Subject: Inspection drone, 100 a year

Hello,

We inspect port cranes and watch over storage yards. For this we need a six-rotor inspection drone with a three-axis camera gimbal, 100 a year. It flies out of the pilot's sight, supervised over the mobile network, often beside steel structures that mislead a compass.

The camera is ours: a full-frame mirrorless body 127 mm wide and 93 mm from base to shoe, with a 1/4-20 UNC socket and an ISO 518 shoe. It weighs 1.1 kg with its lens, and the gimbal must carry up to 1.7 kg. It must look all round without end, straight down and 25 degrees up, and hold the horizon with the craft banked 40 degrees.

With that camera we want 20 minutes of hover, a take-off mass of at most 15 kg, and full thrust of at least 1.6 times the weight. Tip to tip it may measure 1.6 m. A failed battery must leave enough power to land. It works in rain and dust, IP54.

It must take a touchdown at 1.2 m/s on hard ground unharmed. Standing, with the camera level, everything under the belly must clear the ground by 65 mm.

In the van there is a space of 760 x 700 x 600 mm for the craft, less whatever the crew takes off. They rig it without tools, and a wrongly rigged craft must be plain to see. If a rotor's motor fails on site, they must be flying again within 10 minutes.

We aim at a works cost of EUR 8,000 without the camera, and EUR 40,000 for all tooling.

The builder is an ordinary light-equipment firm. It has machining, sheet metal, welding, printing, finishing and electronics assembly, and buys from moulders, casters, laminators, tube benders, and rubber and motor suppliers.

Regards

**Design reasoning**

## What the flight figures ask of each rotor

The limit is 15 kg, or 147 N. My design mass is 11 kg, but built up with its wiring the craft may come nearer 13 kg, so I size hover at 21 N a rotor, 126 N in all. Full thrust is 42 N a rotor. The rotors lean outward 8 degrees, so the lift is 6 x 42 x cos 8° = 250 N, or 1.7 times the weight at the limit.

Propellers of 440 mm stand on a 500 mm radius. Neighbouring axes are also 500 mm apart, which leaves about 60 mm between tips. Hover takes 1.77 kW. Two 16 Ah packs at 22.2 V hold 710 Wh, and 20 minutes uses 590.

The motor gives 340 rpm/V, so 37 A makes 9.55/340 x 37 = 1.0 N m, its peak. Torque follows thrust, so hover needs 0.5 N m against 0.6 rated. At 15 kg it would take about 0.6, all of the rating, so the motor's heat has to be tested at the built mass. The 60 A speed controller covers the 37 A.

## Choices that shape the craft

| Question | Chosen | Rejected, and why |
|---|---|---|
| Propeller | 440 mm | 380 mm: 1.77 x 440/380 = 2.05 kW, so 20 minutes takes 683 of 710 Wh. 500 mm on a 550 mm radius: exactly 1.6 m, no margin |
| Arms | Plug in | Folding: a failed motor stays on the craft, and the wires flex at every fold |
| Load path | Metal frame under a fairing | Load-bearing nylon shell: far too soft. Load-bearing carbon shell: hand lay-up on every craft, against the cost aim |
| Battery | Two packs in parallel | One pack: no power to land if it fails, and 222 A at full thrust through one 150 A module |
| Legs | Hardened steel tube | The same tube in 6061: yields at 13 N m instead of 62 |
| Gimbal drive | Direct motors | Gears: play shows in the picture |

## Carrying a rotor from its pod to the frame

At full thrust the arm bends its coupling, 247 mm from the centre, with 41.6 N x 253 mm = 10.5 N m. At the frame, 125.5 mm out, this is 15.6 N m.

The tube is 34.925 x 0.7 mm, with a section modulus of 631 mm³. Where it leaves the inner sleeve it sees 9.1 N m, or 14 MPa. Tripled at the rivet hole this is about 45 MPa, against a fatigue strength of some 97 for 6061-T6. Strength is no issue, so plain aluminium tube replaces costlier carbon.

The frame is a milled drum with six ribbed ears. Twelve screws each to the belly plate and to the deck close it to a box. A socket runs from each ear through the shell, on four M3 screws.

A keyed spigot in the tube enters the socket, and a captive collar draws it home by hand. Power and signal mate inside. The couplings of the three anticlockwise rotors are turned 90 degrees, so an arm of the wrong hand lies with its rotor on edge. A loose collar could shed the arm in flight, so each needs a sprung catch that stands out until the collar is home. The collar's thread ends at no set angle, so the catch must hold at any; its form, its spring and its release by hand have still to be worked out. The model below doesn't have it, and this holds up its release.

## Landing without touching the camera

Two hoops of 9.525 x 0.9 mm tube carry the skids, 660 mm apart. The section modulus is 48 mm³, and at about 1,300 MPa it yields at 62 N m. From skid to saddle edge the lever is 227 mm, so each of the four legs takes 275 N.

By then the legs have sunk an estimated 30 to 55 mm, depending on how far the hoop also flexes between its clamps. At 4 x ½ x 275 N times that travel they have stored 16.5 to 30 J. A 15 kg craft at 1.2 m/s brings 11 J, plus 4 to 8 J from its weight over that travel. At the stiff end this leaves about 1 J for 15 kg, so it needs a drop test. A 0.7 mm wall, with 40 mm³, would save 0.1 kg, but store only 14 J there and fall about 1 J short. The lowest gimbal part stands 76 mm above the ground with the legs unloaded. Less 55 mm of travel and 4 in the skids, 17 mm remain, so it stays clear.

## Holding the camera steady

Each gimbal axis has a 0.42 N m motor, 1.0 peak, and a magnetic encoder. Slides on every axis balance the load:

- **Tilt:** the axis passes about 3 mm above the centre of mass. With 1.7 kg of camera and about 0.5 kg of cage, this asks 2.2 x 9.81 x 0.003 = 0.065 N m.
- **Roll:** the same motor holds yoke and cage, some 2.8 kg; each millimetre off balance costs 0.027 N m.
- **Pan:** about 3.5 kg hangs here. A millimetre off axis costs at most 0.034 N m.

The yoke overhangs the roll joint. Counted at the tilt axis, 27 N acts 127 mm ahead of the front bearing. With bearings 29 mm apart that bearing carries 146 N; at the pan joint's 9 mm it would carry 410 N. Tilt has one bearing at the motor and an idler opposite.

Pan turns without end through a slip ring. Stops limit roll to 47 degrees each way and tilt to 92 down and 42 up; the controller keeps 2 degrees inside them.

## Finding its way beside steel

Two satellite antennas 208 mm apart under the lid give the heading, and the compass only backs them up. The lid is plastic, so radio passes. A modem and a separate radio carry video and data.

## Pieces for 100 craft a year

| Pieces | Material | Process and what it asks |
|---|---|---|
| Body shell | PA6 | Rotationally moulded shut, openings milled |
| Lid | ASA on a laminate ring | Formed over one tool |
| Belly and floor plates | Phenolic laminate | Routed flat |
| Centre frame | 6061 | Milled from a tube ring |
| Sockets, spigots | 7075 | Turned |
| Collars, gimbal housings | 6061 | Turned |
| Arm tubes | 6061 | Sawn |
| Rotor pods | Resin | Printed, no tool |
| Deck, flat covers, damper plate | 5052 | Laser-cut; only the deck is folded |
| Leg hoops | 42CrMo4 | Bent soft, then hardened |
| Skid fittings | PA6-GF30 | Injection moulded, 400 a year, small tool |
| Feet | EPDM | Moulded |
| Yoke, pan arm, rails | 6061 | Milled |
| Tilt cover | ASA | Printed |
| Gaskets | Foam | Cut from sheet |

Motors, propellers, carbon skids, avionics, bearings, slip ring, hinge and latches are bought.

## Wiring and water

Each pack feeds a round hub through its own 150 A module; hover draws 80 A, which one module can carry. A pair and a signal lead run inside each arm. Slack in the pod lets the speed controller come down 25 mm on its vent cover.

A fan draws air through a felt-covered vent, over the radio and out past the computer. Foam seals the lid, and O-rings seal the arm couplings.

## Building and servicing

Frame, legs and gimbal mount go on the belly plate. The shell follows, then the sockets, bolted from inside. The electronics are built on the floor plate and lowered in as one, and the deck closes the frame. Arms, gimbal, batteries and lid come next, and propellers last. A bent hoop comes off with four nuts at the belly and the four clamp screws at the skids, which come off first.

## Check against the brief

| Target | Verdict |
|---|---|
| 100 a year | Met; no process needs larger runs |
| 1.6 m tip to tip | Met, 1.44 m |
| 760 x 700 x 600 mm | Met, 683 x 628 x 512 mm without arms |
| 15 kg | To be tested; 11 kg design mass, perhaps 13 built |
| 20 minutes | To be tested; mass above 12.7 kg eats the reserve. At 15 kg it would take 757 of 710 Wh, so the built craft must stay well under 14.4 kg |
| Thrust 1.6 times weight | To be tested; 1.7 calculated at 15 kg |
| Camera fit, 1.7 kg | Met for the body: 127 mm between posts 158 apart, with upper posts that slide to suit the shoe. Met for a load that the slides can balance; 0.065 of 0.42 N m on tilt |
| View | Met: endless pan, 90 down, 40 up. Banked 40 degrees: 45 roll looking ahead, and 40 up looking to the low side, where a stop at 32 would end the tilt at 30. The shoe foot's back corner swings 80 mm from the tilt axis, clear of the beam screws' heads at 82; 5 mm longer, it would swing 83 and strike them. A camera set further aft needs its room checked |
| Landing at 1.2 m/s | To be tested; at 15 kg the stiff end of the estimate leaves about 1 J to spare |
| 65 mm clearance | To be tested; 76 mm unloaded, less an estimated 4 to 7 mm of sag in the legs and up to 4 in the skids, whose tees then ground. At worst 65 remain, without margin; a flatter clamp lever under the bottom rail would add some |
| Battery failure, heading near steel, IP54, supervision by mobile network | To be tested. On one pack the flight controller must keep the draw under 150 A; what the craft does when the network drops has to be laid down |
| Rigging without tools, errors visible | No tools: met for arms, batteries and lid; the gimbal's safety screw needs a key, so the gimbal travels in place. Errors: met for an arm of the wrong hand, which shows; missed for a loose collar, which hardly does without its catch |
| Flying again in 10 minutes | To be tested, with a spare arm of each hand |
| EUR 8,000 works cost, EUR 40,000 tooling | Not costed; pieces and tools must both be priced before release. Served by the moulded shell, aluminium tubes, printed pods and flat laser-cut parts |

Trade-offs I accept, save where one is called open:

- A harder landing bends the hoops.
- The lens hood reaches 157 mm from a tilt axis 147 mm above ground, so the camera must be level for landing. The flight controller flies every landing and levels the camera before the descent; should the gimbal fail, the hood can still tip the craft. This is open: legs 80 mm longer would clear it at full travel and, at 592 mm, still fit the van, but have yet to be worked out.
- Motors and propellers come in two kinds. A propeller of the wrong hand can flip the craft, so the two screws stand 12 mm apart on anticlockwise rotors and 10.5 on clockwise ones, in the motor bell too; the holes of a wrong one miss the threads by 0.75 mm.
- One broken wire or contact at the arming switch costs a pack in flight, and the other carries the hover. Each power module is on only while its own pair is closed, as one that a broken wire left on would keep the rotors live. Each pair has its own contact in the switch, closed while the button is out, so in flight a slipped latch cuts nothing. On the ground it turns the packs on, so the flight controller holds the rotors until it is told to start them.
- The gimbal has no brakes. Without power it swings free in the van, so a travel lock is open too; the model has none yet.

design.py (build123d, millimetres) builds the pieces and their assembly, and ends with product, the parts list, where each made piece names the folder of its shop programs. Its other words: bodies: what moves as one, the first standing still; joins: how the copies of a body hold; joints: a tree, each at 0 in the pose drawn; after: joints that move first; holds_by: the pair that keeps a setting, or hand, or load; stops: copies that meet at the end of a range; cables: drawn only; order: each copy with the way it comes from, and how far; show: about six seconds of the product at work; yearly: how many are made in a year; spec: the ratings, loads, sizes and flows of such a product; drives: what moves each axis; tools: tool points with their payload; balances: it walks, flies, swims or balances. Part 1 of 5:

FILE: design.py
"""Six-rotor inspection drone with a three-axis camera gimbal. The nose points to -y."""
import math
from functools import cache

from build123d import *


# Tubes, sheets and cutters are inch stock, hence sizes such as 34.925, 9.525 and 1.21.

# Fasteners
PITCH = {2: 0.4, 2.5: 0.45, 3: 0.5, 4: 0.7, 5: 0.8}
TAP_DRILL = {2.5: 2.05, 3: 2.5, 4: 3.3, 5: 4.2}
CLEAR = {2.5: 2.9, 3: 3.4, 4: 4.5, 5: 5.5}
KEY = {2.5: 2, 3: 2.5, 4: 3, 5: 4}
CAP_HEAD = {2.5: 4.5, 3: 5.5, 4: 7, 5: 8.5}
SINK = 2.24  # ISO 10642 head, in thread diameters
PIN_D, PIN_SEAT = 3, 2.98  # an m6 pin and the reamed hole that it is pressed into
CLOSE_HOLE = 3.1  # for a rivet, or for an M3 screw that locates
BASE = (Align.CENTER, Align.CENTER, Align.MIN)

# Layout
ARMS = range(6)
WHITE_ARMS, BLACK_ARMS = (4, 5), (0, 1, 2, 3)
CCW_ARMS, CCW_KEY = (1, 3, 5), 90  # their couplings are turned this far, so that no arm goes upright into a socket of the other hand
ARM_STEP, ARM_Z, ROTOR_R = 60, 417.5, 500
POD_TILT = 8  # each rotor leans outward
BELLY_Z, BELLY_T, BELLY_D = 360, 3, 268
BODY_Z, RIM_Z = BELLY_Z + BELLY_T, 489

WALL = 2.1
NECK_R, HATCH_R, HATCH_FLAT, FLOOR_OPEN_R = 133, 121, 116, 128
BODY_CURVE = [(132, BODY_Z - ARM_Z), (146, -42.5), (156, -24.5), (160.5, 0), (157, 29), (147, 51.5), (NECK_R, 65)]
STUB_ROOT, STUB_END, STUB_ROOT_D, STUB_END_D, STUB_BLEND = 135, 232, 60, 50, 11
STUB_BORE, STUB_BORE_DEPTH, STUB_SCREW_Z = 46, 30, -8  # the stub is parallel round its bore, and a screw on top pins it to the socket

# Centre frame: a trussed drum between belly plate and deck, with a ribbed ear for each arm
FRAME_R, FRAME_FLAT, FRAME_WALL, FRAME_WEB, FRAME_H, FRAME_CORNER = 127.5, 125.5, 2.5, 1.2, 45.5, 3.3
EAR_W, EAR_T, EAR_REACH, EAR_BORE, EAR_BOLT_R = 45, 3.5, 17, 22, 15.5  # it reaches this far above and below the arm's axis
RIB_X, RIB_T, BOSS_D, BOSS_Y, BOSS_THREAD_L = 107, 2.5, 5.5, 27, 6
BOSS_AT = (RIB_X + BOSS_D / 2, BOSS_Y)
TRUSS_L, TRUSS_BAR, TRUSS_DEPTH = 76, 4, 10

LID_T, SKIRT_T, LID_GAP, RING_T, WASHER_T = 1.6, 1.4, 3.6, 3, 0.5
RING_Z = RIM_Z + LID_GAP
BRIM_Z = RING_Z + RING_T
SKIRT_Z, BRIM_R, CROWN_R, DOME_H = RIM_Z + 1.6, 100, 32, 15
RING_OUT_R, RING_LAP, GASKET_EDGES = 129.5, 2, (0.3, 4.3)  # the ring laps over the hatch's edge, and the gasket lies outside it
FOAM_T, LATCH_PITCH = 5, 0.75
HINGE_Y, HINGE_L, HINGE_W, HINGE_T, HINGE_ROOM = 136.8, 36, 15, 1.2, 2.6
LID_OPEN, HINGE_TAIL, HINGE_PAD = 110, (8.4, 2.4), (8, 12)  # the lid rests past upright on the tails of the hinge, clear of the rotors
HINGE_BODY_HOLES = [(x, HINGE_Y - 12) for x in (-13, 13)]
HINGE_LID_HOLES = [(x, HINGE_Y - 12) for x in (-4.5, 4.5)]
LATCH_R, LATCH_ANGLES, LATCH_D, LATCH_WING, TONGUE_L, TONGUE_T = 114, (220, 320), 10, 20, 14, 2.5

PLATE_T, PLATE_R, FLOOR_GAP = 2, 108, 3  # the floor plate lifts out with all that is on it
FLOOR_Z = BODY_Z + FLOOR_GAP
BAY_Z = FLOOR_Z + PLATE_T
FLOOR_PLACES, STANDOFF_SEAT = [(side * x, y) for x, y in ((40, 92), (89, -51), (36, -96)) for side in (-1, 1)], 4.2
VENT_X, VENT_Y, VENT_R, VENT_PITCH, VENT_D = 49, (-22, 50), 99, 6.5, 4.5
FILTER_T, FILTER_LAP, VENT_GASKET_W, VENT_GASKET_T = 1, 4, 3, 4
SWITCH_AT, SWITCH_D = (84, -36), 12

# Deck: the top plate of the centre frame, which carries the packs between two end stops
DECK_Z, DECK_T, DECK_R, DECK_REACH, PAD_T = BODY_Z + FRAME_H, 1.52, 120, 114, 3
END_STOP_Y, END_STOP_W, END_STOP_H, END_STOP_R, END_STOP_BEND, END_STOP_RELIEF = 98.5, 38, 16, 5, 2, 3
STRAP_W, STRAP_T, STRAP_Y = 20, 1.2, 58
LOOM_NOTCH = (100, 18)  # where it begins, and its width
DECK_WINDOWS = [((75, 48), (20, 46)), ((0, STRAP_Y), (5, 24)), ((34.5, 0), (40, 56)), ((34.5, STRAP_Y), (36, 36)), ((78, 0), (22, 22))]  # place and size, in one quarter

# Avionics and batteries
HUB_AT, HUB_D, HUB_HOLES = (0, 54), 76, [(0, 31), (0, -28), (13, 0), (-13, 0)]
HUB_PLUG_R, HUB_MOUTH_R, HUB_PLUG_ANGLES = 25, 41, (0, 45, 135, 180, 240, 300)  # each plug has 35 free in front of it
HUB_SMALL_PLUGS = {"supply": (26.5, -15.5), "bus": (0, 22)}
HUB_WIRE_HOLE, HUB_BATTERY_PADS = 5, [(6.5, 10), (6.5, -10), (-6.5, 10), (-6.5, -10)]  # plus and minus of each pack
SUPPLY_AT, SUPPLY_SIZE, SUPPLY_HOLES = (-60, -52), (46, 40), [(19, 16), (19, -16), (-19, 16)]
SUPPLY_PLUGS = {"battery": (-9, 14), "gimbal": (7, 15), "computer": (-10, -15), "radio": (4, -15)}
PCB_T, HUB_T, PCB_HOLE, STANDOFF_L, HUB_STANDOFF_L = 1.6, 2, 3.2, 8, 15
MODULE_PLACES, MODULE_SIZE, MODULE_HOLES = [(67, 63), (-67, 63)], (32, 28, 13), [(-11, 0), (11, 0)]
FLOOR_WINDOWS, FLOOR_WINDOW, OUTLET = [(-33, 58), (33, 58)], (26, 44, 6), (42, 48, 6)
RADIO_AT, COMPUTER_AT, UNIT_SIZE = (70, 12), (-70, 12), (48, 68, 21)
UNIT_HOLES, UNIT_STUD = [(x, y) for x in (-20, 20) for y in (-30, 30)], 5
RADIO_LIFT, COMPUTER_LIFT = 15, 8  # the air comes in under the one, and goes out under the other
FAN_S = 50  # side of the square frame
FAN_T = 10  # depth of the frame
FAN_P = 40  # pitch of the four screw holes
FAN_HOLE = 4.3  # screw hole
FAN_FL = 5  # thickness of each of the two flanges
FAN_BORE = 47.2  # air duct's inner diameter
FAN_HUB = 25  # rotor hub's diameter
FAN_BLADES = 7  # blades
FAN_ARMS = 3  # struts that hold the motor
FAN_ARM = 2  # depth of the struts
FAN_WIRE = 1.2  # lead's outer diameter
FAN_AT, FAN_HOLES = (72, 12), [(side * FAN_P / 2, side * FAN_P / 2) for side in (-1, 1)]
MODEM_AT, MODEM_SIZE, MODEM_HOLES = (56, -63), (40, 32, 11), [(-15, 0), (15, 0)]
PILOT_AT, PILOT_SIZE, PILOT_PAD_T = (0, -76), (56, 39, 17), 3
BATTERY_SIZE, BATTERY_X = (65, 190, 76), 34.5
PACK_PLUG, PACK_PLUG_L, PACK_POLES, PACK_PLUG_YZ, PACK_HOLDER = (27, 13), 20, 6.5, (25, 18.5), (27, 19, 2)
GNSS_D, GNSS_H = 56, 13
HEADING_X, HEADING_SIZE = 104, (28, 28, 9)

# Arm coupling: socket on the centre frame, keyed spigot in the tube, captive collar
TUBE_D, TUBE_WALL, TUBE_END = 34.925, 0.7, 467
SLEEVE_D, SLEEVE_BORE, SPIGOT_SLEEVE_L, PLUG_SLEEVE_L = 33.3, 31.6, 32, 25  # bonded in the tube
RIVET_EDGE, RIVET_GRIP = 6.5, 1.7  # a rivet on top of the tube clocks each sleeve
COUPLING_THREAD, COUPLING_PITCH, COUPLING_MINOR = 48, 1.5, 46.4
PILOT_D, PILOT_L, PILOT_STEP, SEAL_D, FLANGE_T = 42, 35, 12, 40, 2.5  # the seal runs in a smaller bore, beyond the keyway
SOCKET_D, SOCKET_IN, SOCKET_THREAD_L, SOCKET_OUT = 45.8, 27.5, 9.5, 15
SOCKET_TAIL_D, SOCKET_TAIL_BORE, SOCKET_FOOT_T, SOCKET_LAND_L, SEALANT_GROOVE = 38.8, 37, 4.5, 11, (43, -5, -2)
CARRIER_D, CARRIER_SEAT, CARRIER_TAB, ARM_PLUG, PLUG_NOSE = 37.85, 37.9, (3, 19.8), (15.6, 8.2), 7
TAB_HOLE, TAB_HOLE_Z = 4, -26.3
KEY_Z, KEYWAY, KEYWAY_L, KEYWAY_FLARE = -8, 3.1, 10, 1  # the key is in its way before the plugs meet
SEAL_GROOVE, FRICTION_GROOVE = (37.6, -18.5, -16.5), (37.4, 18.6, 20.6)  # diameter, from, to
COLLAR_D, COLLAR_L, COLLAR_CONE, COLLAR_RELIEF = 53, 23, 7, (48.4, 10.5, 13.5)
FLUTES, FLUTE_R, FLUTE_DEPTH, FLUTE_L = 16, 4.763, 1.2, 13
SPIGOT_X = STUB_END + SOCKET_OUT
TUBE_START = SPIGOT_X + FLANGE_T
RIVET_X = (TUBE_START + SPIGOT_SLEEVE_L - RIVET_EDGE, TUBE_END - PLUG_SLEEVE_L + RIVET_EDGE)
PLUG_WEB, WIRE_SEAL_T, ARM_WIRES = 2, 2, [(3.4, -3.3, -5.2), (3.4, 3.3, -5.2), (1.8, 0, -6)]  # diameter, y and z of plus, minus and signal

# Pod and rotor, about the middle of the pod
POD_OUT = [(27, -26.5), (32.5, -26), (38, -22), (41.7, -13), (42.7, -2), (41.5, 8.5), (38.3, 17.5), (34, 22.5), (30, 24)]
POD_IN = [(30, 22.2), (33.2, 20.9), (36.9, 16.8), (40, 8.3), (41.2, -2), (40.2, -12.7), (35.9, -22.2)]
POD_NECK, POD_NECK_D, POD_BORE = 456.5, 37.6, 35.1
COVER_Z, COVER_T, COVER_D, COVER_SCREW_R = -24, 1.21, 53.4, 23.5
COVER_SLOTS = [(-20.5, 18), (-15.5, 28), (-10.5, 30), (-5.5, 42), (10, 38), (15, 30)]  # place, length
ESC_X, ESC_SIZE = 2.5, (22, 38, 10)
ESC_HOLES = [(ESC_X, y) for y in (-14, 14)]
POD_PLUG, POD_PLUG_L, POD_PLUG_NOSE = (10, 8), 7.2, (7.6, 5.6, 3)  # one in each end of the speed controller
MOTOR_Z, MOTOR_BOLT_R, MOTOR_RELIEF_D = -3, 12.5, 12
SEAT_D, SEAT_L, SEAT_X, SEAT_T, SEAT_SLOT = 34.8, 47, -31, 2.7, (-29, 25, 4.2)  # the slot under it: where it begins, width and corner
SEAT_HOLE, SEAT_HOLE_END = 17, 8  # for the wires
MOTOR_D, MOTOR_H, STATOR_D, MOTOR_SHAFT_D = 57, 32.5, 50, 5
PROP_HUB_D, PROP_HUB_T, PROP_PILOT, PROP_HOLE_D = 20, 4.4, 4, 3.2
PROP_APART = {1: 12, -1: 10.5}  # between the two screws, CCW and CW, so that no propeller fits a motor of the other hand
PROP_HOLES = {hand: [(-apart / 2, 0), (apart / 2, 0)] for hand, apart in PROP_APART.items()}
PROP_R, PROP_PITCH, PROP_DROOP, BLADE_LAND = 220, 170, 8, 0.8
PROP_DISC_D, PROP_DISC_T = 18, 1.52
BLADE = [  # radius, trailing edge, leading edge, thickness, share of the full twist
    (4, -6.5, 6.5, 3.6, 0), (16, -6.5, 6.5, 3.6, 0), (28, -6.5, 6.5, 3.6, 0.1), (40, -7, 6.5, 3.6, 0.3), (52, -11, 9, 3.5, 0.6),
    (64, -18, 14, 3.3, 0.85), (76, -21, 17, 3.1, 1), (88, -22, 18, 2.9, 1), (100, -22.5, 18, 2.8, 1), (112, -22, 17.5, 2.6, 1),
    (124, -21.5, 17, 2.5, 1), (136, -20.5, 16, 2.3, 1), (148, -19.5, 15, 2.2, 1), (160, -18, 13.5, 2, 1), (172, -16, 12, 1.9, 1),
    (184, -14, 10.5, 1.7, 1), (196, -11.5, 8.5, 1.5, 1), (208, -8.5, 6.5, 1.3, 1), (PROP_R, -4.5, 4, 1.1, 1)]

HOOP_D, HOOP_WALL, HOOP_Y = 9.525, 0.9, 69
HOOP_Z = BELLY_Z - HOOP_D / 2
HOOP_SHOULDER, HOOP_SLOPE, HOOP_TOP_R, HOOP_KNEE_R = 187, 60, 140, 190
SKID_X, SKID_Z, SKID_L, SKID_D, SKID_WALL = 330, 11.5, 628, 8, 2
SKID_SLEEVE_D, SKID_SLEEVE_WALL = 11.112, 1.5
TEE_D, TEE_H, TEE_SEAT, TEE_BAR_D, TEE_BAR_L = 14.5, 39, 17.5, 13, 24
TEE_NOTCH, TEE_SLIT, TEE_LUG, TEE_SCREW, TEE_SCREW_SEAT = 4.3, 1.2, (4.8, 5.4, 18), (6.9, 29), 2.8
TEE_PILOT_D, TEE_CLEAR_D, TEE_SPOT_D = 1.8, 2.4, 4.5
FOOT_D, FOOT_L, FOOT_BEADS, FOOT_WAIST = 23, 60, 4, 19
SADDLE_X, SADDLE_L, SADDLE_WALL, SADDLE_EAR, SADDLE_SCREW, SADDLE_GAP = 96, 15, 2.5, 3.7, 12.5, 0.3
GUIDE_X, GUIDE_T, GUIDE_W, GUIDE_H, GUIDE_SCREW, GUIDE_THREAD_L = 39, 6.35, 13, 13, 9, 6.5

# Gimbal layout
PAN_Y, PAN_Z = -16, 306.5  # the seam of each joint lies at its own z = 0, with the housing above
ROLL_X, ROLL_Y = 23.5, 50.5  # from the middle of the cage to the centre of mass of yoke and cage, which the roll and pan axes pass
TILT_X, TILT_Y, TILT_Z = 106.5, -55, 147  # the tilt axis passes just over that of cage and camera
POST_Y = -30
CRANK = POST_Y - TILT_Y  # the post clamps reach forward to the tilt axis

# Gimbal joint, alike on all three axes
JOINT_D, JOINT_GAP, BAND_L, TAIL_D, TAIL_END = 54, 0.25, 21.5, 42, 33.5
ROLL_LONGER, ROLL_FLANGE_T, ROLL_RECESS_D = 20, 5, 28  # the yoke overhangs the roll joint, whose bearings stand this much further apart
TILT_SHORTER, TILT_LINK_T, TILT_LIP = 9, 7, 1.5  # the tilt joint has one bearing, and the idler is its second
SKIRT_D, SKIRT_BORE, SKIRT_FROM, SKIRT_TO = 58, JOINT_D + 0.6, -8.6, 1.5  # laps over the roll and tilt seams, against rain
RANGE_PIN_R, RANGE_PIN_Z, NOTCH_Z = 19, -7, -5  # a pin in the cup runs in a notch of the skirt
ROLL_RANGE, TILT_RANGE = [-47, 47], [-42, 92]
STACK_D, STACK_Z, STACK_L, ROTOR_BORE, END_TURNS = 50, 0.5, 14, 26, 4
BEARING_ID, BEARING_OD, BEARING_W, BEARING_Z = 15, 24, 5, (19.5, 28.5)
BEARING_PRESS = 0.008
BEARING_SEAT, JOURNAL = BEARING_OD - BEARING_PRESS, BEARING_ID - 0.01  # M6 and g5: the inner rings slide on, and the nut clamps them
SHOULDER_D, SPACER_BORE = 17.4, BEARING_ID + 0.05
TAIL_BOLT_R, TAIL_THREAD_L, CAP_THREAD_L, LEAD_HOLE_D = 17.5, 7, 8.5, 4.5
DOWEL_R, DOWEL_D, DOWEL_SEAT, DOWEL_DEPTH, DOWEL_BOND = 23, 2, 3, 6, 2.05
SHAFT_BORE, SHAFT_FOOT_D, SHAFT_FOOT, SHAFT_END, SHAFT_BOLT_R = 8, 30, -5, 38.5, 9
NUT_THREAD, NUT_RELIEF, NUT_D, NUT_L, NUT_FLATS, NUT_FLAT_H = 14, (12.6, 32.7, 34.3), 19, 4.5, 17, 2
CAP_FLANGE_D, CAP_FLANGE_T, CAP_D, CAP_BORE, CAP_H, CAP_TOP_T, CAP_HOLE = 46, 2.5, 29, 26, 12.7, 1.5, 10
CAP_PILOT_L, CAP_WINDOW = 2, (-19.8, -11, 8, 1.7)  # the window for the leads: from, to, width, corner
ENCODER_D, ENCODER_HOLE, ENCODER_T, ENCODER_TAB = CAP_BORE - 0.1, 10.4, 1, 13.9
MAGNET_D, MAGNET_T = 16, 3
ENCODER_PLUG_R, SENSOR_R = 10.4, 9.45  # at the sensor the radial and the tangential field are both about 48 mT
CAP_GAP = 0.2  # a link is this much thicker than the tail is long, so that the cap clamps it
LINK_T = TAIL_END - BAND_L + CAP_GAP
PAN_TAIL = (BAND_L, TAIL_END, BEARING_Z[1])  # of a housing: its shoulder, its end, and the end of the web behind the first bearing
ROLL_TAIL = tuple(z + ROLL_LONGER for z in PAN_TAIL)
TILT_TAIL = (BAND_L, BAND_L + TILT_LINK_T - CAP_GAP, BEARING_Z[0] + BEARING_W + TILT_LIP)
TILT_CAP_H = TAIL_END + CAP_H - TILT_SHORTER - TILT_TAIL[1]
CUP_FACE, CUP_FLOOR, CUP_PILOT_D, CUP_PILOT_L = -9.5, -4.5, 10, 2
CUP_HOLES = [(x, y) for x in (-16, 16) for y in (-9, 9)]

# Gimbal mount: a lock ring draws the pan joint against a tube that hangs on four dampers
RING_THREAD, RING_FROM, RING_TO, RING_LIP, RING_RELIEF = 50, BAND_L + 0.2, 42.5, 5, (50.3, TAIL_END, TAIL_END + 2)
MOUNT_Z, MOUNT_THREAD_L, MOUNT_NECK_D, MOUNT_BOLT_R = PAN_Z + TAIL_END + 1, 9, 46, 16
DAMPER_D, DAMPER_H, DAMPER_AT, DAMPER_PLATE_T = 15, 15, 27, 1.9
DAMPER_Z = BODY_Z + DAMPER_H
MOUNT_KEY_R, MOUNT_KEY_Z, MOUNT_TOP_T = 18.2, 3.8, 5  # the key is in the pan cap's way before the ring reaches its thread
CONTACT_AT, CONTACT_SIZE, CONTACT_SEAT, PAD_H = (0, 16), (10.2, 5.2, 1.3), 1, 5  # spring pins in the mount meet pads on the pan cap
SHROUD_H, SHROUD_BORE, SHROUD_SPIGOT = 9.5, 50.4, 52.4
MOUNT_SEAL_W, MOUNT_SEAL_Z, SLIP_RING_L, DAMPER_WASHER_T = 3.2, 353, 25.5, 0.8

# Pan arm and controller box
PAN_ARM_W, PAN_ARM_T, PAN_ARM_TOP, PAN_ARM_NOSE, PAN_ARM_KNEE, PAN_ARM_SLOPE = 32, 12, 292, -52, 58, 30
PAN_ARM_FRONT, PAN_ARM_BACK, NOSE_CHAMFER = 97, 116, 4
CHANNEL_WALL, CHANNEL_DEPTH, ARM_COVER_T, BEAM_COVER_T = 2.4, 29.5, 2.28, 1.21
ARM_RECESS, BEAM_RECESS = ARM_COVER_T + 0.1, BEAM_COVER_T + 0.1
PAN_CLAMP_Z, PAN_CLAMP_HOLES = 277.5, [(x, y) for x in (-21, 21) for y in (-9, 9)]
BOX_FRONT, BOX_BOSS_L = ROLL_Y + BAND_L + ROLL_LONGER, 9
BOX_W, BOX_H, BOX_R, BOX_WALL = 76, 66, 8, 1.6
BOX_HOLES = [(x * (BOX_W / 2 - 6), y * (BOX_H / 2 - 6)) for x in (-1, 1) for y in (-1, 1)]
BOX_BOARD_Z, BOX_SPACER, BOX_COVER_T, BOARD_WINDOW, BOARD_NOTCH, BOARD_NOTCH_X = 27, 8, 1.21, 6.4, (9, 9), 22
BOX_COVER_Z, BOX_GASKET_T, BOX_GASKET_W, BOX_SQUEEZE = BOX_BOARD_Z + PCB_T + BOX_SPACER, 2, 2.8, 0.6
BOX_D = BOX_COVER_Z - BOX_GASKET_T + BOX_SQUEEZE
GIMBAL_PLUGS = {"loom": (BOARD_NOTCH_X, 10.3, 90), "pan motor": (6, 23.5, 0), "pan encoder": (32, 19.3, 180), "roll motor": (-28, 0, 0), "roll encoder": (-14, -9.5, 90),
                "tilt motor": (-1.5, -10, 90), "cage": (-2, 10.5, -90)}  # place, and the way in which the wires leave
LAP_L, LAP_Y, LAP_BEVEL, LAP_HOLES = 20, 8, 2.6, [(x, z) for x in (-10, 10) for z in (5, 15)]
CABLE_HOLE, BOX_CABLE_RUN = 8, 6
PAN_TRAVEL, STOP_PIN_Y, STOP_PIN_DEPTH, STOP_SLOT = 8, -24, 5, (3.4, 3.5)  # lets the arm slide this far each way, and no further
CABLE_SLOT_L = 20

# Yoke and camera cage
YOKE_H, YOKE_T, YOKE_CHAMFER, YOKE_SCREW_Z = 30, LINK_T, 9.5, 9.5
BEAM_Y, BEAM_REBATE, BEAM_SLIDE = ROLL_Y + CUP_FACE - YOKE_T, 1, 8  # the beam slides each way on its cup, for balance
IDLER_X, MOTOR_ARM_X = -120, TILT_X + BAND_L
IDLER_COVER_D, IDLER_COVER_T, IDLER_COVER_BORE, IDLER_BEARING, IDLER_LIP = 26, 1.2, 13.5, (8, 16, 5), 1.5
IDLER_FLOAT = 0.3  # room between the idler bearing and its lip, and under the flange of its cover, for the scatter of yoke and cage
POST_X, POST_D, POST_HEAD_D, POST_HEAD, POST_TOP, POST_SEAT = 87.5, 14, 17, 13, 183, 2
UPPER_POST_D, UPPER_POST_L = 11, 55
CLAMP_W, CLAMP_H, CLAMP_LUG, CLAMP_SLIT, CLAMP_SCREW_Y = 17.4, 14, (12, 17.5), 1.6, -13
CLAMP_L, CLAMP_BEVEL, FLANGE_HOLES = 19, 2.7, [(y - CRANK, x) for x, y in CUP_HOLES]
CLAMP_FLANGE, CRANK_Z = (26, 41, 3), 2
CLAMP_BACK, INDEX_PITCH, INDEX_STEPS, INDEX_DIMPLE = 12.5, 3, 9, (2, 0.5)  # a pointed screw in each clamp finds a dimple in its post
RAIL_Z, RAIL_T, RAIL_W, RAIL_FULL, RAIL_END_R = 87, 12.5, 20, 74, 8.5
RAIL_POCKETS, RAIL_POCKET = [(-74, -36), (36, 74)], (14, 9.5, 4.2)  # in the underside: from and to; width, depth and corner
TOP_RAIL_Z, TOP_RAIL_T, TOP_RAIL_W, TOP_RAIL_DIMPLES, DIMPLE = 205.5, 7, 12, (-58, -20, 20, 58), (2, 2)
CAMERA_X, CAMERA_Y, CAMERA_Z, LENS_H = 16, -32.5, 105.5, 39
SLIDE_W, SLIDE_T, SLIDE_Y, DOVETAIL_H, DOVETAIL_LAND = 26, 10, (-72, 2), 4, 0.5
DOVETAIL_IN = DOVETAIL_H * math.tan(math.radians(30))
WEDGE_BACK, WEDGE_SCREW, WEDGE_Z = -9, -3, 93
SHOE_Y, SHOE_Z, SHOE_W, SHOE_T, SHOE_NECK = 6, 198, 18, 2, 12  # ISO 518 shoe
SHOE_H, SHOE_BAR_W, SHOE_BAR_Y, SHOE_BAR_Z = TOP_RAIL_Z - SHOE_Z, 26, (-20, 26), 3.7  # its back clears the beam screws as the camera tilts up
T_SLOT_W, T_SLOT_Z, T_SLOT_FROM = 7.1, (3, 6), -15  # for the knob's nut
KNOB_D, KNOB_H, KNOB_STUD = 25, 5.5, 11
LEVER_STUD, PLATE_STOP_Y = 12, 29.5
SLEEVES = {"Shaft": (SHAFT_BORE, 52), "Roll": (SHAFT_BORE, 76), "Tilt": (SHAFT_BORE, 50), "Lead": (LEAD_HOLE_D, 17), "Long lead": (LEAD_HOLE_D, 37),
           "Short lead": (LEAD_HOLE_D, 12), "Lap": (CABLE_HOLE, 26), "Yoke": (CABLE_HOLE, 18)}  # the hole that each lines, and its length

# Sections of the turned pieces: (diameter, z), and a third number for a chamfer
SOCKET_FOOT = FRAME_FLAT - STUB_END
SOCKET = [(SOCKET_TAIL_D, SOCKET_FOOT, 0.3), (SOCKET_TAIL_D, -SOCKET_IN - 3), (SEAL_D + 2, -SOCKET_IN - 1.5), (SEAL_D + 2, -SOCKET_LAND_L - 1), (SOCKET_D, -SOCKET_LAND_L),
          (SOCKET_D, 0), (COUPLING_THREAD, 0, 0.5), (COUPLING_THREAD, SOCKET_THREAD_L, 0.8), (SOCKET_D, SOCKET_THREAD_L), (SOCKET_D, SOCKET_OUT, 0.3),
          (PILOT_D, SOCKET_OUT, 0.5), (PILOT_D, SOCKET_OUT - PILOT_STEP - 0.3), (SEAL_D, 0), (SEAL_D, PLATE_T - SOCKET_IN), (CARRIER_SEAT, PLATE_T - SOCKET_IN),
          (CARRIER_SEAT, -SOCKET_IN), (SOCKET_TAIL_BORE, -SOCKET_IN), (SOCKET_TAIL_BORE, SOCKET_FOOT + SOCKET_FOOT_T), (EAR_BORE, SOCKET_FOOT + SOCKET_FOOT_T),
          (EAR_BORE, SOCKET_FOOT)]
SPIGOT = [(SEAL_D - 0.05, -PILOT_L, 0.3), (SEAL_D - 0.05, -PILOT_STEP), (PILOT_D - 0.05, -PILOT_STEP, 0.5), (PILOT_D - 0.05, 0), (46, 0, 0.3), (46, FLANGE_T, 0.3),
          (SLEEVE_D, FLANGE_T), (SLEEVE_D, FLANGE_T + SPIGOT_SLEEVE_L, 0.5), (SLEEVE_BORE, FLANGE_T + SPIGOT_SLEEVE_L), (SLEEVE_BORE, 0.8), (35.6, -1.5), (35.6, -19.5),
          (37, -20.5), (37, PLATE_T - PILOT_L), (CARRIER_SEAT, PLATE_T - PILOT_L), (CARRIER_SEAT, -PILOT_L)]
COLLAR = [(COLLAR_D, 0.3, 0.5), (COLLAR_D, COLLAR_L - COLLAR_CONE), (41, COLLAR_L), (TUBE_D + 0.4, COLLAR_L, 0.3), (TUBE_D + 0.4, SOCKET_OUT + FLANGE_T, 0.3),
          (COUPLING_MINOR, SOCKET_OUT + FLANGE_T), (COUPLING_MINOR, 0.3, 1)]
PLUG_OUTSIDE = [(SLEEVE_D, -PLUG_SLEEVE_L, 0.5), (SLEEVE_D, 0), (SEAT_D, 0), (SEAT_D, SEAT_L, 0.5)]
PLUG_INSIDE = [(SEAT_HOLE, -PLUG_WEB, 0.5), (SLEEVE_BORE, -PLUG_WEB), (SLEEVE_BORE, -PLUG_SLEEVE_L)]
TUBE_PLUG = [*PLUG_OUTSIDE, (0, SEAT_L), (0, SEAT_HOLE_END + 0.3 * SEAT_HOLE), (SEAT_HOLE, SEAT_HOLE_END), *PLUG_INSIDE]


def housing_section(shoulder, tail, web_end, skirt):
    web = (BEARING_Z[0] + BEARING_W, web_end)
    mouth = [(SKIRT_BORE, JOINT_GAP), (SKIRT_BORE, SKIRT_FROM, 0.4), (SKIRT_D, SKIRT_FROM, 0.4), (SKIRT_D, SKIRT_TO), (JOINT_D, SKIRT_TO + 2)]
    return [*(mouth if skirt else [(JOINT_D, JOINT_GAP, 0.3)]), (JOINT_D, shoulder, 0.4), (TAIL_D - 0.04, shoulder), (TAIL_D - 0.04, tail, 0.5), (CAP_BORE - 0.03, tail),
            (CAP_BORE - 0.03, tail + CAP_PILOT_L, 0.3), (BEARING_SEAT, tail + CAP_PILOT_L, 0.3), (BEARING_SEAT, web[1]), (22, web[1]), (22, web[0]), (BEARING_SEAT, web[0]),
            (BEARING_SEAT, BEARING_Z[0], 0.3), (48, BEARING_Z[0]), (48, STACK_Z + STACK_L), (STACK_D + 0.05, STACK_Z + STACK_L), (STACK_D + 0.05, JOINT_GAP, 0.3)]


def shaft_section(longer=0):
    relief, end, rotor_end = NUT_RELIEF[1] + longer, SHAFT_END + longer, STACK_Z + STACK_L + 2
    return [(SHAFT_FOOT_D - 0.03, SHAFT_FOOT, 0.3), (SHAFT_FOOT_D - 0.03, STACK_Z - 2), (ROTOR_BORE - 0.04, STACK_Z - 2), (ROTOR_BORE - 0.04, rotor_end, 0.5),
            (SHOULDER_D, rotor_end), (SHOULDER_D, BEARING_Z[0]), (JOURNAL, BEARING_Z[0]), (JOURNAL, relief - 0.5), (NUT_THREAD, relief),
            (NUT_THREAD, end, 0.7), (SHAFT_BORE, end, 0.3), (SHAFT_BORE, SHAFT_FOOT, 0.5)]


def spacer_section(longer=0):
    """As long as the housing's web between the outer rings."""
    length = BEARING_Z[1] - BEARING_Z[0] - BEARING_W + longer
    return [(SHOULDER_D, 0), (SHOULDER_D, length), (SPACER_BORE, length, 0.3), (SPACER_BORE, 0, 0.3)]


def cap_section(boss, height=CAP_H):
    return [(CAP_FLANGE_D - 0.04, 0, 0.3), (CAP_FLANGE_D - 0.04, CAP_FLANGE_T, 0.3), (boss, CAP_FLANGE_T), (boss, height, 0.5), (CAP_HOLE, height, 0.3),
            (CAP_HOLE, height - CAP_TOP_T), (CAP_BORE, height - CAP_TOP_T), (CAP_BORE, 0, 0.3)]


ROLL_WAIST = (TAIL_D, BAND_L, BAND_L + ROLL_LONGER - ROLL_FLANGE_T)  # diameter, from, to
WAIST_CHAMFER = 0.4
ROLL_RECESS = (ROLL_RECESS_D, BEARING_Z[0] + BEARING_W + 2, BEARING_Z[1] + ROLL_LONGER - 2)
ENCODER_CAP, PAN_CAP, TILT_CAP = cap_section(CAP_D), cap_section(TAIL_D - 0.1), cap_section(CAP_D, TILT_CAP_H)
SHAFT_NUT = [(NUT_D, 0, 0.7), (NUT_D, NUT_L, 0.5), (NUT_THREAD - 1, NUT_L, 0.6), (NUT_THREAD - 1, 0, 0.6)]
CUP_INSIDE = [(JOINT_D, -JOINT_GAP, 0.3), (STACK_D, -JOINT_GAP, 0.3), (STACK_D, CUP_FLOOR), (SHAFT_FOOT_D, CUP_FLOOR), (SHAFT_FOOT_D, SHAFT_FOOT),
              (SHAFT_BORE, SHAFT_FOOT, 0.5)]
OUTPUT_CUP = [(JOINT_D, CUP_FACE, 0.5), *CUP_INSIDE, (SHAFT_BORE, CUP_FACE + CUP_PILOT_L), (CUP_PILOT_D, CUP_FACE + CUP_PILOT_L), (CUP_PILOT_D, CUP_FACE)]
PAN_CUP = [(JOINT_D, PAN_ARM_TOP - PAN_Z), *CUP_INSIDE, (SHAFT_BORE, CUP_FACE, 0.5), (38, CUP_FACE), (38, PAN_ARM_TOP - PAN_Z, 0.5)]
PAN_CLAMP = [(JOINT_D, 0, 0.5), (JOINT_D, PAN_ARM_TOP - PAN_CLAMP_Z), (0, PAN_ARM_TOP - PAN_CLAMP_Z), (0, 0)]
LOCK_RING = [(JOINT_D, RING_FROM, 0.4), (JOINT_D, RING_TO, 0.4), (RING_THREAD - 1, RING_TO, 0.6), (RING_THREAD - 1, TAIL_END), (TAIL_D + 0.3, TAIL_END, 0.3),
             (TAIL_D + 0.3, TAIL_END - RING_LIP, 0.3), (50.5, TAIL_END - RING_LIP), (50.5, RING_FROM, 0.3)]
MOUNT_H = DAMPER_Z - MOUNT_Z
MOUNT = [(RING_THREAD, 0, 0.7), (RING_THREAD, MOUNT_THREAD_L, 0.5), (MOUNT_NECK_D, MOUNT_THREAD_L), (MOUNT_NECK_D, MOUNT_H, 0.5), (20, MOUNT_H, 0.5), (20, MOUNT_H - MOUNT_TOP_T, 0.5),
         (TAIL_D, MOUNT_H - MOUNT_TOP_T), (TAIL_D, CAP_FLANGE_T - 1, 0.4), (CAP_FLANGE_D, CAP_FLANGE_T - 1), (CAP_FLANGE_D, 0, 0.3)]
SHROUD = [(JOINT_D, -SHROUD_H, 0.4), (JOINT_D, 0), (SHROUD_SPIGOT - 0.1, 0), (SHROUD_SPIGOT - 0.1, BELLY_T, 0.3), (SHROUD_BORE, BELLY_T, 0.4),
          (SHROUD_BORE, -SHROUD_H, 0.4)]
IDLER_LIP_D, IDLER_SHOULDER_D = 14, 10.4
IDLER_SEAT, TRUNNION_D = IDLER_BEARING[1] + 0.015, IDLER_BEARING[0] + BEARING_PRESS  # G7 and m5
IDLER_DEPTH = YOKE_T - IDLER_LIP - IDLER_FLOAT - IDLER_BEARING[2]
IDLER_FLANGE_T = IDLER_COVER_T - IDLER_FLOAT
IDLER_COVER = [(IDLER_COVER_D - 0.1, 0, 0.3), (IDLER_COVER_D - 0.1, IDLER_FLANGE_T, 0.3), (IDLER_BEARING[1] - 0.06, IDLER_FLANGE_T), (IDLER_BEARING[1] - 0.06, IDLER_DEPTH, 0.3),
               (IDLER_COVER_BORE, IDLER_DEPTH), (IDLER_COVER_BORE, IDLER_COVER_T), (0, IDLER_COVER_T), (0, 0)]
POST_Z = RAIL_Z + RAIL_T - POST_SEAT
POST_H, POST_BORE_DEPTH, POST_THREAD_L = POST_TOP - POST_Z, 45, 10
POST = [(POST_D - 0.03, 0, 0.5), (POST_D - 0.03, POST_H - POST_HEAD), (POST_HEAD_D, POST_H - POST_HEAD, 0.5), (POST_HEAD_D, POST_H, 0.5), (0, POST_H), (0, 0)]
UPPER_POST = [(UPPER_POST_D - 0.05, 0, 0.5), (UPPER_POST_D - 0.05, UPPER_POST_L, 0.3), (0, UPPER_POST_L), (0, 0)]
KNOB_RELIEF = (3, -1.5, 0)
KNOB = [(4, -KNOB_STUD, 0.5), (4, 0), (KNOB_D, 0, 0.5), (KNOB_D, KNOB_H, 0.5), (0, KNOB_H), (0, -KNOB_STUD)]


def polar(r, angle):
    return (r * math.cos(math.radians(angle)), r * math.sin(math.radians(angle)))


def square(r):
    """Four places on a circle, on the diagonals."""
    return [polar(r, 45 + 90 * k) for k in range(4)]


def shifted(at, places):
    return [(at[0] + x, at[1] + y) for x, y in places]


def level(places, z):
    return [(x, y, z) for x, y in places]


BOSS_PLACES = [tuple(Vector(BOSS_AT[0], side * BOSS_AT[1]).rotate(Axis.Z, ARM_STEP * k))[:2] for k in ARMS for side in (-1, 1)]
DAMPER_HOLES = [(x, y) for x in (-DAMPER_AT, DAMPER_AT) for y in (-DAMPER_AT, DAMPER_AT)]
DAMPER_PLACES = shifted((0, PAN_Y), DAMPER_HOLES)
SADDLE_PLACES = [(x, y) for y in (-HOOP_Y, HOOP_Y) for x in (-SADDLE_X, SADDLE_X)]
SADDLE_SCREWS = [(x, y + s * SADDLE_SCREW) for x, y in SADDLE_PLACES for s in (-1, 1)]
GUIDE_PLACES = [(x, y) for y in (-HOOP_Y, HOOP_Y) for x in (-GUIDE_X, GUIDE_X)]
GUIDE_SCREWS = [(x, y - math.copysign(GUIDE_SCREW, y)) for x, y in GUIDE_PLACES]
VENT_GRID = [(VENT_X + VENT_PITCH * (i + j % 2 / 2), VENT_Y[0] + VENT_PITCH * j * math.sin(math.radians(60))) for j in range(13) for i in range(9)]
VENT_HOLES = [(s * x, y) for s in (-1, 1) for x, y in VENT_GRID if math.hypot(x, y) <= VENT_R]
HUB_PLACES, SUPPLY_PLACES = shifted(HUB_AT, HUB_HOLES), shifted(SUPPLY_AT, SUPPLY_HOLES)
LATCH_PLACES = [polar(LATCH_R, a) for a in LATCH_ANGLES]
STUB_SCREWS = [polar(STUB_END + STUB_SCREW_Z, ARM_STEP * k) for k in ARMS]
RAISED_PLACES = shifted(RADIO_AT, UNIT_HOLES), shifted(COMPUTER_AT, UNIT_HOLES)
MODEM_SCREWS, MODULE_SCREWS = shifted(MODEM_AT, MODEM_HOLES), [place for at in MODULE_PLACES for place in shifted(at, MODULE_HOLES)]
FAN_SCREWS = shifted(FAN_AT, FAN_HOLES)
COVER_HOLES = [polar(COVER_SCREW_R, a) for a in (0, 120, 240)]


def outward(x):
    """On the axis of an arm, x from the centre: z points outward and x downward."""
    return Pos(x, 0, 0) * Rot(0, 90, 0)


POD = Pos(ROTOR_R, 0, 0) * Rot(0, POD_TILT, 0)
POD_FROM_PLUG = outward(TUBE_END).inverse() * POD
FLIP = Rot(180, 0, 0)


def corners(section):
    """A turned section as (radius, z) points, with its chamfers cut."""
    points = [Vector(p[0] / 2, p[1]) for p in section]
    out = []
    for k, (p, given) in enumerate(zip(points, section)):
        beside = (points[k - 1], points[(k + 1) % len(points)])
        out += [p + (q - p).normalized() * given[2] for q in beside] if len(given) > 2 else [p]
    return [(round(p.X, 4), round(p.Y, 4)) for p in out]


def turned(section):
    """The sketch that is revolved about z."""
    return Plane.XZ * Face(Wire.make_polygon(corners(section)))


def band(inner, outer, z0, z1):
    """The sketch of a groove, a ring or a thread's depth."""
    return turned([(inner, z0), (outer, z0), (outer, z1), (inner, z1)])


def drilled(d, depth):
    """A blind hole down -z that ends in the drill's point."""
    section = [(0, 0), (d, 0), (d, -depth), (0, -depth - 0.3 * d)]
    add(Solid.revolve(turned(section), 360, Axis.Z), mode=Mode.SUBTRACT)


def tapped(m, depth):
    """A blind thread down -z, drilled three pitches deeper."""
    Hole(m / 2, depth)
    drilled(TAP_DRILL[m], depth + 3 * PITCH[m])


def countersunk(m, depth):
    """A clearance hole down -z for an ISO 10642 screw."""
    rim = m * SINK
    section = [(0, 0), (rim, 0), (CLEAR[m], (CLEAR[m] - rim) / 2), (CLEAR[m], -depth), (0, -depth)]
    add(Solid.revolve(turned(section), 360, Axis.Z), mode=Mode.SUBTRACT)


def facing(at, way):
    """A place on a face whose outward normal is way."""
    return Location(Plane(at, z_dir=way))


# Body


def body_section(inset):
    """Half the section of the round body, inset from its outside."""
    curve = Edge.make_spline([Vector(p) for p in BODY_CURVE])
    bottom, top = BODY_Z - ARM_Z + inset, RIM_Z - ARM_Z - inset
    with BuildSketch(Plane.XZ) as section:
        with BuildLine():
            if inset:
                wall = [curve @ (k / 16) + (curve % (k / 16)).rotate(Axis.Z, 90) * inset for k in range(1, 16)]
                side = Spline((BODY_CURVE[0][0] - 0.37 * inset, bottom), *wall, (NECK_R - inset, BODY_CURVE[-1][1] - 0.57 * inset))
            else:
                side = Spline(*BODY_CURVE)
            FilletPolyline(side @ 1, (NECK_R - inset, top), (0, top), radius=1.2 if inset else 2)
            Polyline((0, top), (0, bottom), side @ 0)
        make_face()
    return section.sketch


@cache
def body_skin(inset=0, end=STUB_END):
    """The round body with its six stubs blended in."""
    root, parallel, tip = (STUB_ROOT_D / 2 - inset, STUB_ROOT), (STUB_END_D / 2 - inset, STUB_END - STUB_BORE_DEPTH), (STUB_END_D / 2 - inset, end)
    with BuildPart() as stub:
        with BuildSketch(Plane.XZ):
            with BuildLine():
                Polyline(root, (0, STUB_ROOT), (0, end), tip, parallel)
                TangentArc(parallel, root, tangent=(0, -1))
            make_face()
        revolve(axis=Axis.Z)
    with BuildPart() as skin:
        revolve(body_section(inset), Axis.Z)
        skin.part = skin.part.rotate(Axis.Z, ARM_STEP / 2)
        for k in ARMS:
            with Locations(Rot(0, 0, ARM_STEP * k) * outward(0)):
                add(stub.part)
        roots = [e for e in skin.edges().filter_by(GeomType.BSPLINE) if e.bounding_box().size.Z < STUB_ROOT_D + 1]
        fillet(roots, STUB_BLEND + inset)
    return skin.part


def hatch(grow=0):
    """The opening under the lid, with a flat for the hinge."""
    with BuildSketch() as opening:
        Circle(HATCH_R + grow)
        with Locations((0, HATCH_FLAT + grow)):
            Rectangle(2 * HATCH_R, HATCH_R, align=(Align.CENTER, Align.MIN), mode=Mode.SUBTRACT)
        fillet(opening.vertices().group_by(Axis.Y)[-1], 30 + grow)
    return opening.sketch

@cache
def make_body_shell():
    with BuildPart() as shell:
        add(body_skin())
        add(body_skin(WALL, STUB_END + 1), mode=Mode.SUBTRACT)
        extrude(Pos(0, 0, RIM_Z - ARM_Z) * hatch(), amount=2 * WALL, dir=(0, 0, -1), mode=Mode.SUBTRACT)
        with Locations((0, 0, BODY_Z - ARM_Z)):
            Hole(FLOOR_OPEN_R, 2 * WALL)
        with Locations(*level(HINGE_BODY_HOLES, RIM_Z - ARM_Z)):
            Hole(CLEAR[2.5] / 2, WALL + 0.5)
        with Locations(*[Rot(0, 0, ARM_STEP * k) * outward(STUB_END) for k in ARMS]):
            Hole(STUB_BORE / 2, STUB_BORE_DEPTH)
        with Locations(*level(STUB_SCREWS, STUB_END_D / 2)):
            Hole(CLOSE_HOLE / 2, WALL + 1)
    return shell.part


EAR_Z = ARM_Z - BODY_Z
EAR_FOOT, EAR_TOP = EAR_Z - EAR_REACH, EAR_Z + EAR_REACH


def frame_outline():
    with BuildSketch() as outline:
        Circle(FRAME_R)
        RegularPolygon(FRAME_FLAT, len(ARMS), major_radius=False, rotation=ARM_STEP / 2, mode=Mode.INTERSECT)
    return outline.sketch


def ear_section(web):
    """A channel on the x axis, open to the inside."""
    with BuildSketch() as channel:
        with Locations((RIB_X, 0)):
            Rectangle(FRAME_FLAT - RIB_X, EAR_W, align=(Align.MIN, Align.CENTER))
        with Locations((FRAME_FLAT - web, 0)):
            RectangleRounded(EAR_W, EAR_W - 2 * RIB_T, FRAME_CORNER, align=(Align.MAX, Align.CENTER), mode=Mode.SUBTRACT)
    return channel.sketch


def drum_section(web):
    ear, inside = ear_section(web), FRAME_R - FRAME_WALL
    with BuildSketch() as bosses:
        with Locations((BOSS_AT[0], 0)):
            SlotCenterToCenter(2 * BOSS_AT[1], BOSS_D, rotation=90)
            Rectangle(BOSS_D, EAR_W - RIB_T, mode=Mode.SUBTRACT)
    with BuildSketch() as drum:
        add(frame_outline())
        Circle(inside, mode=Mode.SUBTRACT)
        with PolarLocations(FRAME_FLAT, len(ARMS)):
            Rectangle(EAR_W, EAR_W - RIB_T, mode=Mode.SUBTRACT)
        with PolarLocations(0, len(ARMS)):
            add([ear, bosses.sketch])
        roots = (inside, math.hypot(BOSS_AT[0] + BOSS_D / 2, EAR_W / 2))  # of each rib on the wall, and of its boss on the rib
        fillet(drum.vertices().filter_by(lambda v: any(abs(math.hypot(v.X, v.Y) - r) < 0.001 for r in roots)), FRAME_CORNER)
    return drum.sketch


def truss_windows():
    """The three windows between two ears, with x along the wall and y up."""
    half, low, high = TRUSS_L / 2, TRUSS_BAR, FRAME_H - TRUSS_BAR
    with BuildSketch() as windows:
        with Locations((0, FRAME_H / 2)):
            Rectangle(TRUSS_L, high - low)
        for side in (-1, 1):
            SlotCenterPoint((side * half / 2, FRAME_H / 2), (0, high), TRUSS_BAR, mode=Mode.SUBTRACT)
        fillet(windows.vertices(), FRAME_CORNER)
    return windows.sketch


def make_centre_frame():
    """Belly plate and deck close it to a box, which takes each arm's moment from its ear"""
    top, windows = ear_section(EAR_T), truss_windows()
    top = fillet(top.vertices().group_by(Axis.X)[0], 1)
    with BuildPart() as drum:
        extrude(drum_section(FRAME_WEB), amount=EAR_FOOT, dir=(0, 0, 1))
        extrude(Pos(0, 0, EAR_FOOT) * drum_section(EAR_T), amount=FRAME_H - EAR_FOOT, dir=(0, 0, 1))
        with BuildSketch(Plane.XY.offset(FRAME_H)):
            with PolarLocations(0, len(ARMS)):
                add(top)
        extrude(amount=EAR_TOP - FRAME_H)
        with BuildSketch(*[Plane(Rot(0, 0, ARM_STEP * (k + 0.5)) * Plane.YZ.offset(FRAME_R).location) for k in ARMS]):
            add(windows)
        extrude(amount=-TRUSS_DEPTH, mode=Mode.SUBTRACT)
        with Locations(*[Rot(0, 0, ARM_STEP * k) * Pos(0, 0, EAR_Z) * outward(FRAME_FLAT - EAR_T) * FLIP for k in ARMS]):
            Hole(EAR_BORE / 2, EAR_T)
            with Locations(*square(EAR_BOLT_R)):
                countersunk(3, EAR_T)
        with Locations(*level(BOSS_PLACES, FRAME_H), *[Pos(place) * FLIP for place in BOSS_PLACES]):
            tapped(3, BOSS_THREAD_L)
    return drum.part


def lid_section(skin, foot=SKIRT_Z):
    """Half the section of the lid's inside (skin = 0) or outside, about the underside of its brim."""
    edge, low = NECK_R - SKIRT_T + min(skin, SKIRT_T), foot - BRIM_Z  # the skirt thins as it is formed
    with BuildSketch(Plane.XZ) as section:
        with BuildLine():
            FilletPolyline((edge - (foot - SKIRT_Z) * 0.08, low), (edge - 0.4, skin), (BRIM_R + skin / 5, skin), radius=1.5 + skin)
            TangentArc((CROWN_R, DOME_H + skin), (BRIM_R + skin / 5, skin), tangent=(1, 0))
            Polyline((CROWN_R, DOME_H + skin), (0, DOME_H + skin), (0, low), (edge - (foot - SKIRT_Z) * 0.08, low))
        make_face()
    return section.sketch


def make_lid():
    with BuildPart() as lid:
        revolve(lid_section(LID_T), Axis.Z)
        revolve(lid_section(0), Axis.Z, mode=Mode.SUBTRACT)
        with Locations((0, NECK_R, -HINGE_ROOM)):
            Box(HINGE_L + 2, 10, 6, align=(Align.CENTER, Align.CENTER, Align.MAX), mode=Mode.SUBTRACT)  # room for the hinge
        with Locations(*level(LATCH_PLACES, LID_T)):
            Hole((LATCH_D + 0.2) / 2, 2 * LID_T)
        with Locations(*level(HINGE_LID_HOLES, LID_T)):
            Hole(CLEAR[2.5] / 2, 2 * LID_T)
    return lid.part


def make_lid_ring():
    with BuildPart() as ring:
        with BuildSketch() as outline:
            Circle(RING_OUT_R)
            add(hatch(-RING_LAP), mode=Mode.SUBTRACT)
            with Locations(*[Rot(0, 0, angle) * Pos(LATCH_R + 3, 0) for angle in LATCH_ANGLES]):
                RectangleRounded(24, 22, 9)  # carries a latch
            fillet(outline.vertices().filter_by(lambda v: abs(math.hypot(v.X, v.Y) - HATCH_R + RING_LAP) < 0.01 and v.Y < -1), 3)
        extrude(amount=RING_T)
        with Locations(*LATCH_PLACES):
            Hole((LATCH_D + 0.2) / 2)
        with Locations(*HINGE_LID_HOLES):
            Hole(CLEAR[2.5] / 2)
    return ring.part


def make_lid_gasket():
    """Soft closed-cell foam, under 20 kPa at 25 %: hinge and latches share about 50 N"""
    with BuildPart() as gasket:
        with BuildSketch():
            add(hatch(GASKET_EDGES[1]))
            add(hatch(GASKET_EDGES[0]), mode=Mode.SUBTRACT)
        extrude(amount=FOAM_T)  # squeezed to the gap under the lid
    return gasket.part


def make_belly_plate():
    with BuildPart() as plate:
        with BuildSketch():
            Circle(BELLY_D / 2)
            with Locations((0, PAN_Y)):
                Circle(SHROUD_SPIGOT / 2, mode=Mode.SUBTRACT)
            with Locations(SWITCH_AT):
                Circle((SWITCH_D + 0.2) / 2, mode=Mode.SUBTRACT)
            with Locations(*VENT_HOLES, *DAMPER_PLACES):
                Circle(VENT_D / 2, mode=Mode.SUBTRACT)
            with Locations(*BOSS_PLACES):
                Circle(CLEAR[3] / 2, mode=Mode.SUBTRACT)
            with Locations(*FLOOR_PLACES):
                Circle(STANDOFF_SEAT / 2, mode=Mode.SUBTRACT)
        extrude(amount=BELLY_T)
        with Locations(*level(SADDLE_SCREWS + GUIDE_SCREWS, BELLY_T)):
            countersunk(3, BELLY_T)
    return plate.part


def vent_field(grow=0):
    with BuildSketch() as outline:
        Circle(VENT_R + FILTER_LAP + grow)
        with Locations((VENT_X - FILTER_LAP - 1 - grow, VENT_Y[0] - FILTER_LAP - grow)):
            Rectangle(VENT_R, VENT_Y[1] - VENT_Y[0] + FILTER_LAP + 2 * grow, align=Align.MIN, mode=Mode.INTERSECT)
        fillet(outline.vertices(), 3 + grow)
    return outline.sketch


def make_vent_filter():
    """Keeps spray and dust out of a vent"""
    with BuildPart() as pad:
        extrude(vent_field(), amount=FILTER_T)
    return pad.part


def make_vent_gasket():
    """Soft foam round the inlet's filter, so that the fan draws outside air only"""
    with BuildPart() as gasket:
        extrude(vent_field(VENT_GASKET_W) - vent_field(), amount=VENT_GASKET_T)  # squeezed to the gap under the floor plate
    return gasket.part


def make_floor_plate():
    with BuildPart() as plate:
        with BuildSketch():
            Circle(PLATE_R)
            with Locations((0, PAN_Y)):
                RectangleRounded(2 * DAMPER_AT + 20, 2 * DAMPER_AT + 20, 10, mode=Mode.SUBTRACT)
            with Locations(FAN_AT):
                Circle(FAN_BORE / 2, mode=Mode.SUBTRACT)  # air in
            with Locations(COMPUTER_AT):
                RectangleRounded(*OUTLET, mode=Mode.SUBTRACT)  # air out
            with Locations(*FLOOR_WINDOWS):
                RectangleRounded(*FLOOR_WINDOW, mode=Mode.SUBTRACT)
            with Locations(SWITCH_AT):
                Circle(9.5, mode=Mode.SUBTRACT)
            with Locations(*FLOOR_PLACES, *HUB_PLACES, *SUPPLY_PLACES, *RAISED_PLACES[0], *RAISED_PLACES[1], *MODEM_SCREWS, *MODULE_SCREWS, *FAN_SCREWS):
                Circle(CLEAR[3] / 2, mode=Mode.SUBTRACT)
        extrude(amount=PLATE_T)
    return plate.part


END_STOP_ROOT = END_STOP_Y - END_STOP_BEND


def deck_outline():
    """What stays flat. The straps and the packs' plugs pass its windows."""
    with BuildSketch() as flat:
        Circle(DECK_R)
        Rectangle(2 * DECK_R, 2 * DECK_REACH, mode=Mode.INTERSECT)
        with PolarLocations(RIB_X - 0.5, len(ARMS)):
            RectangleRounded(EAR_W, EAR_W + 1, 1, align=(Align.MIN, Align.CENTER), mode=Mode.SUBTRACT)
        with PolarLocations(LOOM_NOTCH[0], len(ARMS)):
            RectangleRounded(LOOM_NOTCH[1], LOOM_NOTCH[1], 5, align=(Align.MIN, Align.CENTER), mode=Mode.SUBTRACT)
        with PolarLocations(END_STOP_ROOT, 2, 90):
            Rectangle(DECK_R, END_STOP_W + 2 * END_STOP_RELIEF, align=(Align.MIN, Align.CENTER), mode=Mode.SUBTRACT)
            with GridLocations(1, END_STOP_W + END_STOP_RELIEF, 1, 2):
                SlotOverall(2 * END_STOP_RELIEF, END_STOP_RELIEF, mode=Mode.SUBTRACT)
        for (x, y), size in DECK_WINDOWS:
            with Locations(*sorted({(a * x, b * y) for a in (-1, 1) for b in (-1, 1)})):
                RectangleRounded(*size, min(4, size[0] / 2 - 0.5), mode=Mode.SUBTRACT)
        with Locations(*BOSS_PLACES):
            Circle(CLEAR[3] / 2, mode=Mode.SUBTRACT)
    return flat.sketch


def make_deck():
    outside = END_STOP_BEND + DECK_T
    with BuildPart() as stop:
        with BuildSketch(Plane.YZ):
            with Locations((END_STOP_ROOT, outside)):
                Circle(outside)
                Circle(END_STOP_BEND, mode=Mode.SUBTRACT)
                Rectangle(outside, outside, align=(Align.MIN, Align.MAX), mode=Mode.INTERSECT)
            with Locations((END_STOP_Y, outside)):
                Rectangle(DECK_T, END_STOP_H - outside, align=Align.MIN)
        extrude(amount=END_STOP_W / 2, both=True)
        fillet(stop.edges().filter_by(Axis.Y).group_by(Axis.Z)[-1], END_STOP_R)
    with BuildPart() as deck:
        extrude(deck_outline(), amount=DECK_T)
        with PolarLocations(0, 2):
            add(stop.part)
    return deck.part


def make_battery_pad():
    """Keeps a pack off the edges of the deck"""
    with BuildPart() as pad:
        with BuildSketch():
            RectangleRounded(*BATTERY_SIZE[:2], 5)
            with GridLocations(1, STRAP_Y, 1, 3):
                RectangleRounded(20, 20, 5, mode=Mode.SUBTRACT)  # air to the pack
        extrude(amount=PAD_T)
    return pad.part


def circuit_board(outline, holes, thickness=PCB_T):
    with BuildPart() as board:
        extrude(outline, amount=thickness)
        with Locations(*holes):
            Hole(PCB_HOLE / 2)
    return board.part


def make_power_hub():
    with BuildSketch() as outline:
        Circle(HUB_D / 2)
        with Locations(*HUB_BATTERY_PADS):
            Circle(HUB_WIRE_HOLE / 2, mode=Mode.SUBTRACT)
    return circuit_board(outline.sketch, HUB_HOLES, HUB_T)


def make_supply_board():
    with BuildSketch() as outline:
        RectangleRounded(*SUPPLY_SIZE, 3)
    return circuit_board(outline.sketch, SUPPLY_HOLES)


# Arms


def keyway_section(length):
    """A keyway down from z = 0, in y and z, with its mouth flared."""
    half, mouth = KEYWAY / 2, KEYWAY / 2 + KEYWAY_FLARE
    side = [(half, -length), (half, -KEYWAY_FLARE), (mouth, 0)]
    return Plane.YZ * Face(Wire.make_polygon(side + [(-y, z) for y, z in side[::-1]]))


TOPS = [(-1, 0, 0), (*polar(1, 180 - CCW_KEY), 0)]  # the side of a coupling that is up, for either hand


def rivet_holes(*heights, tops=TOPS[:1]):
    with Locations(*[facing(Vector(top) * TUBE_D / 2 + Vector(0, 0, z), top) for z in heights for top in tops]):
        Hole(CLOSE_HOLE / 2, 4)
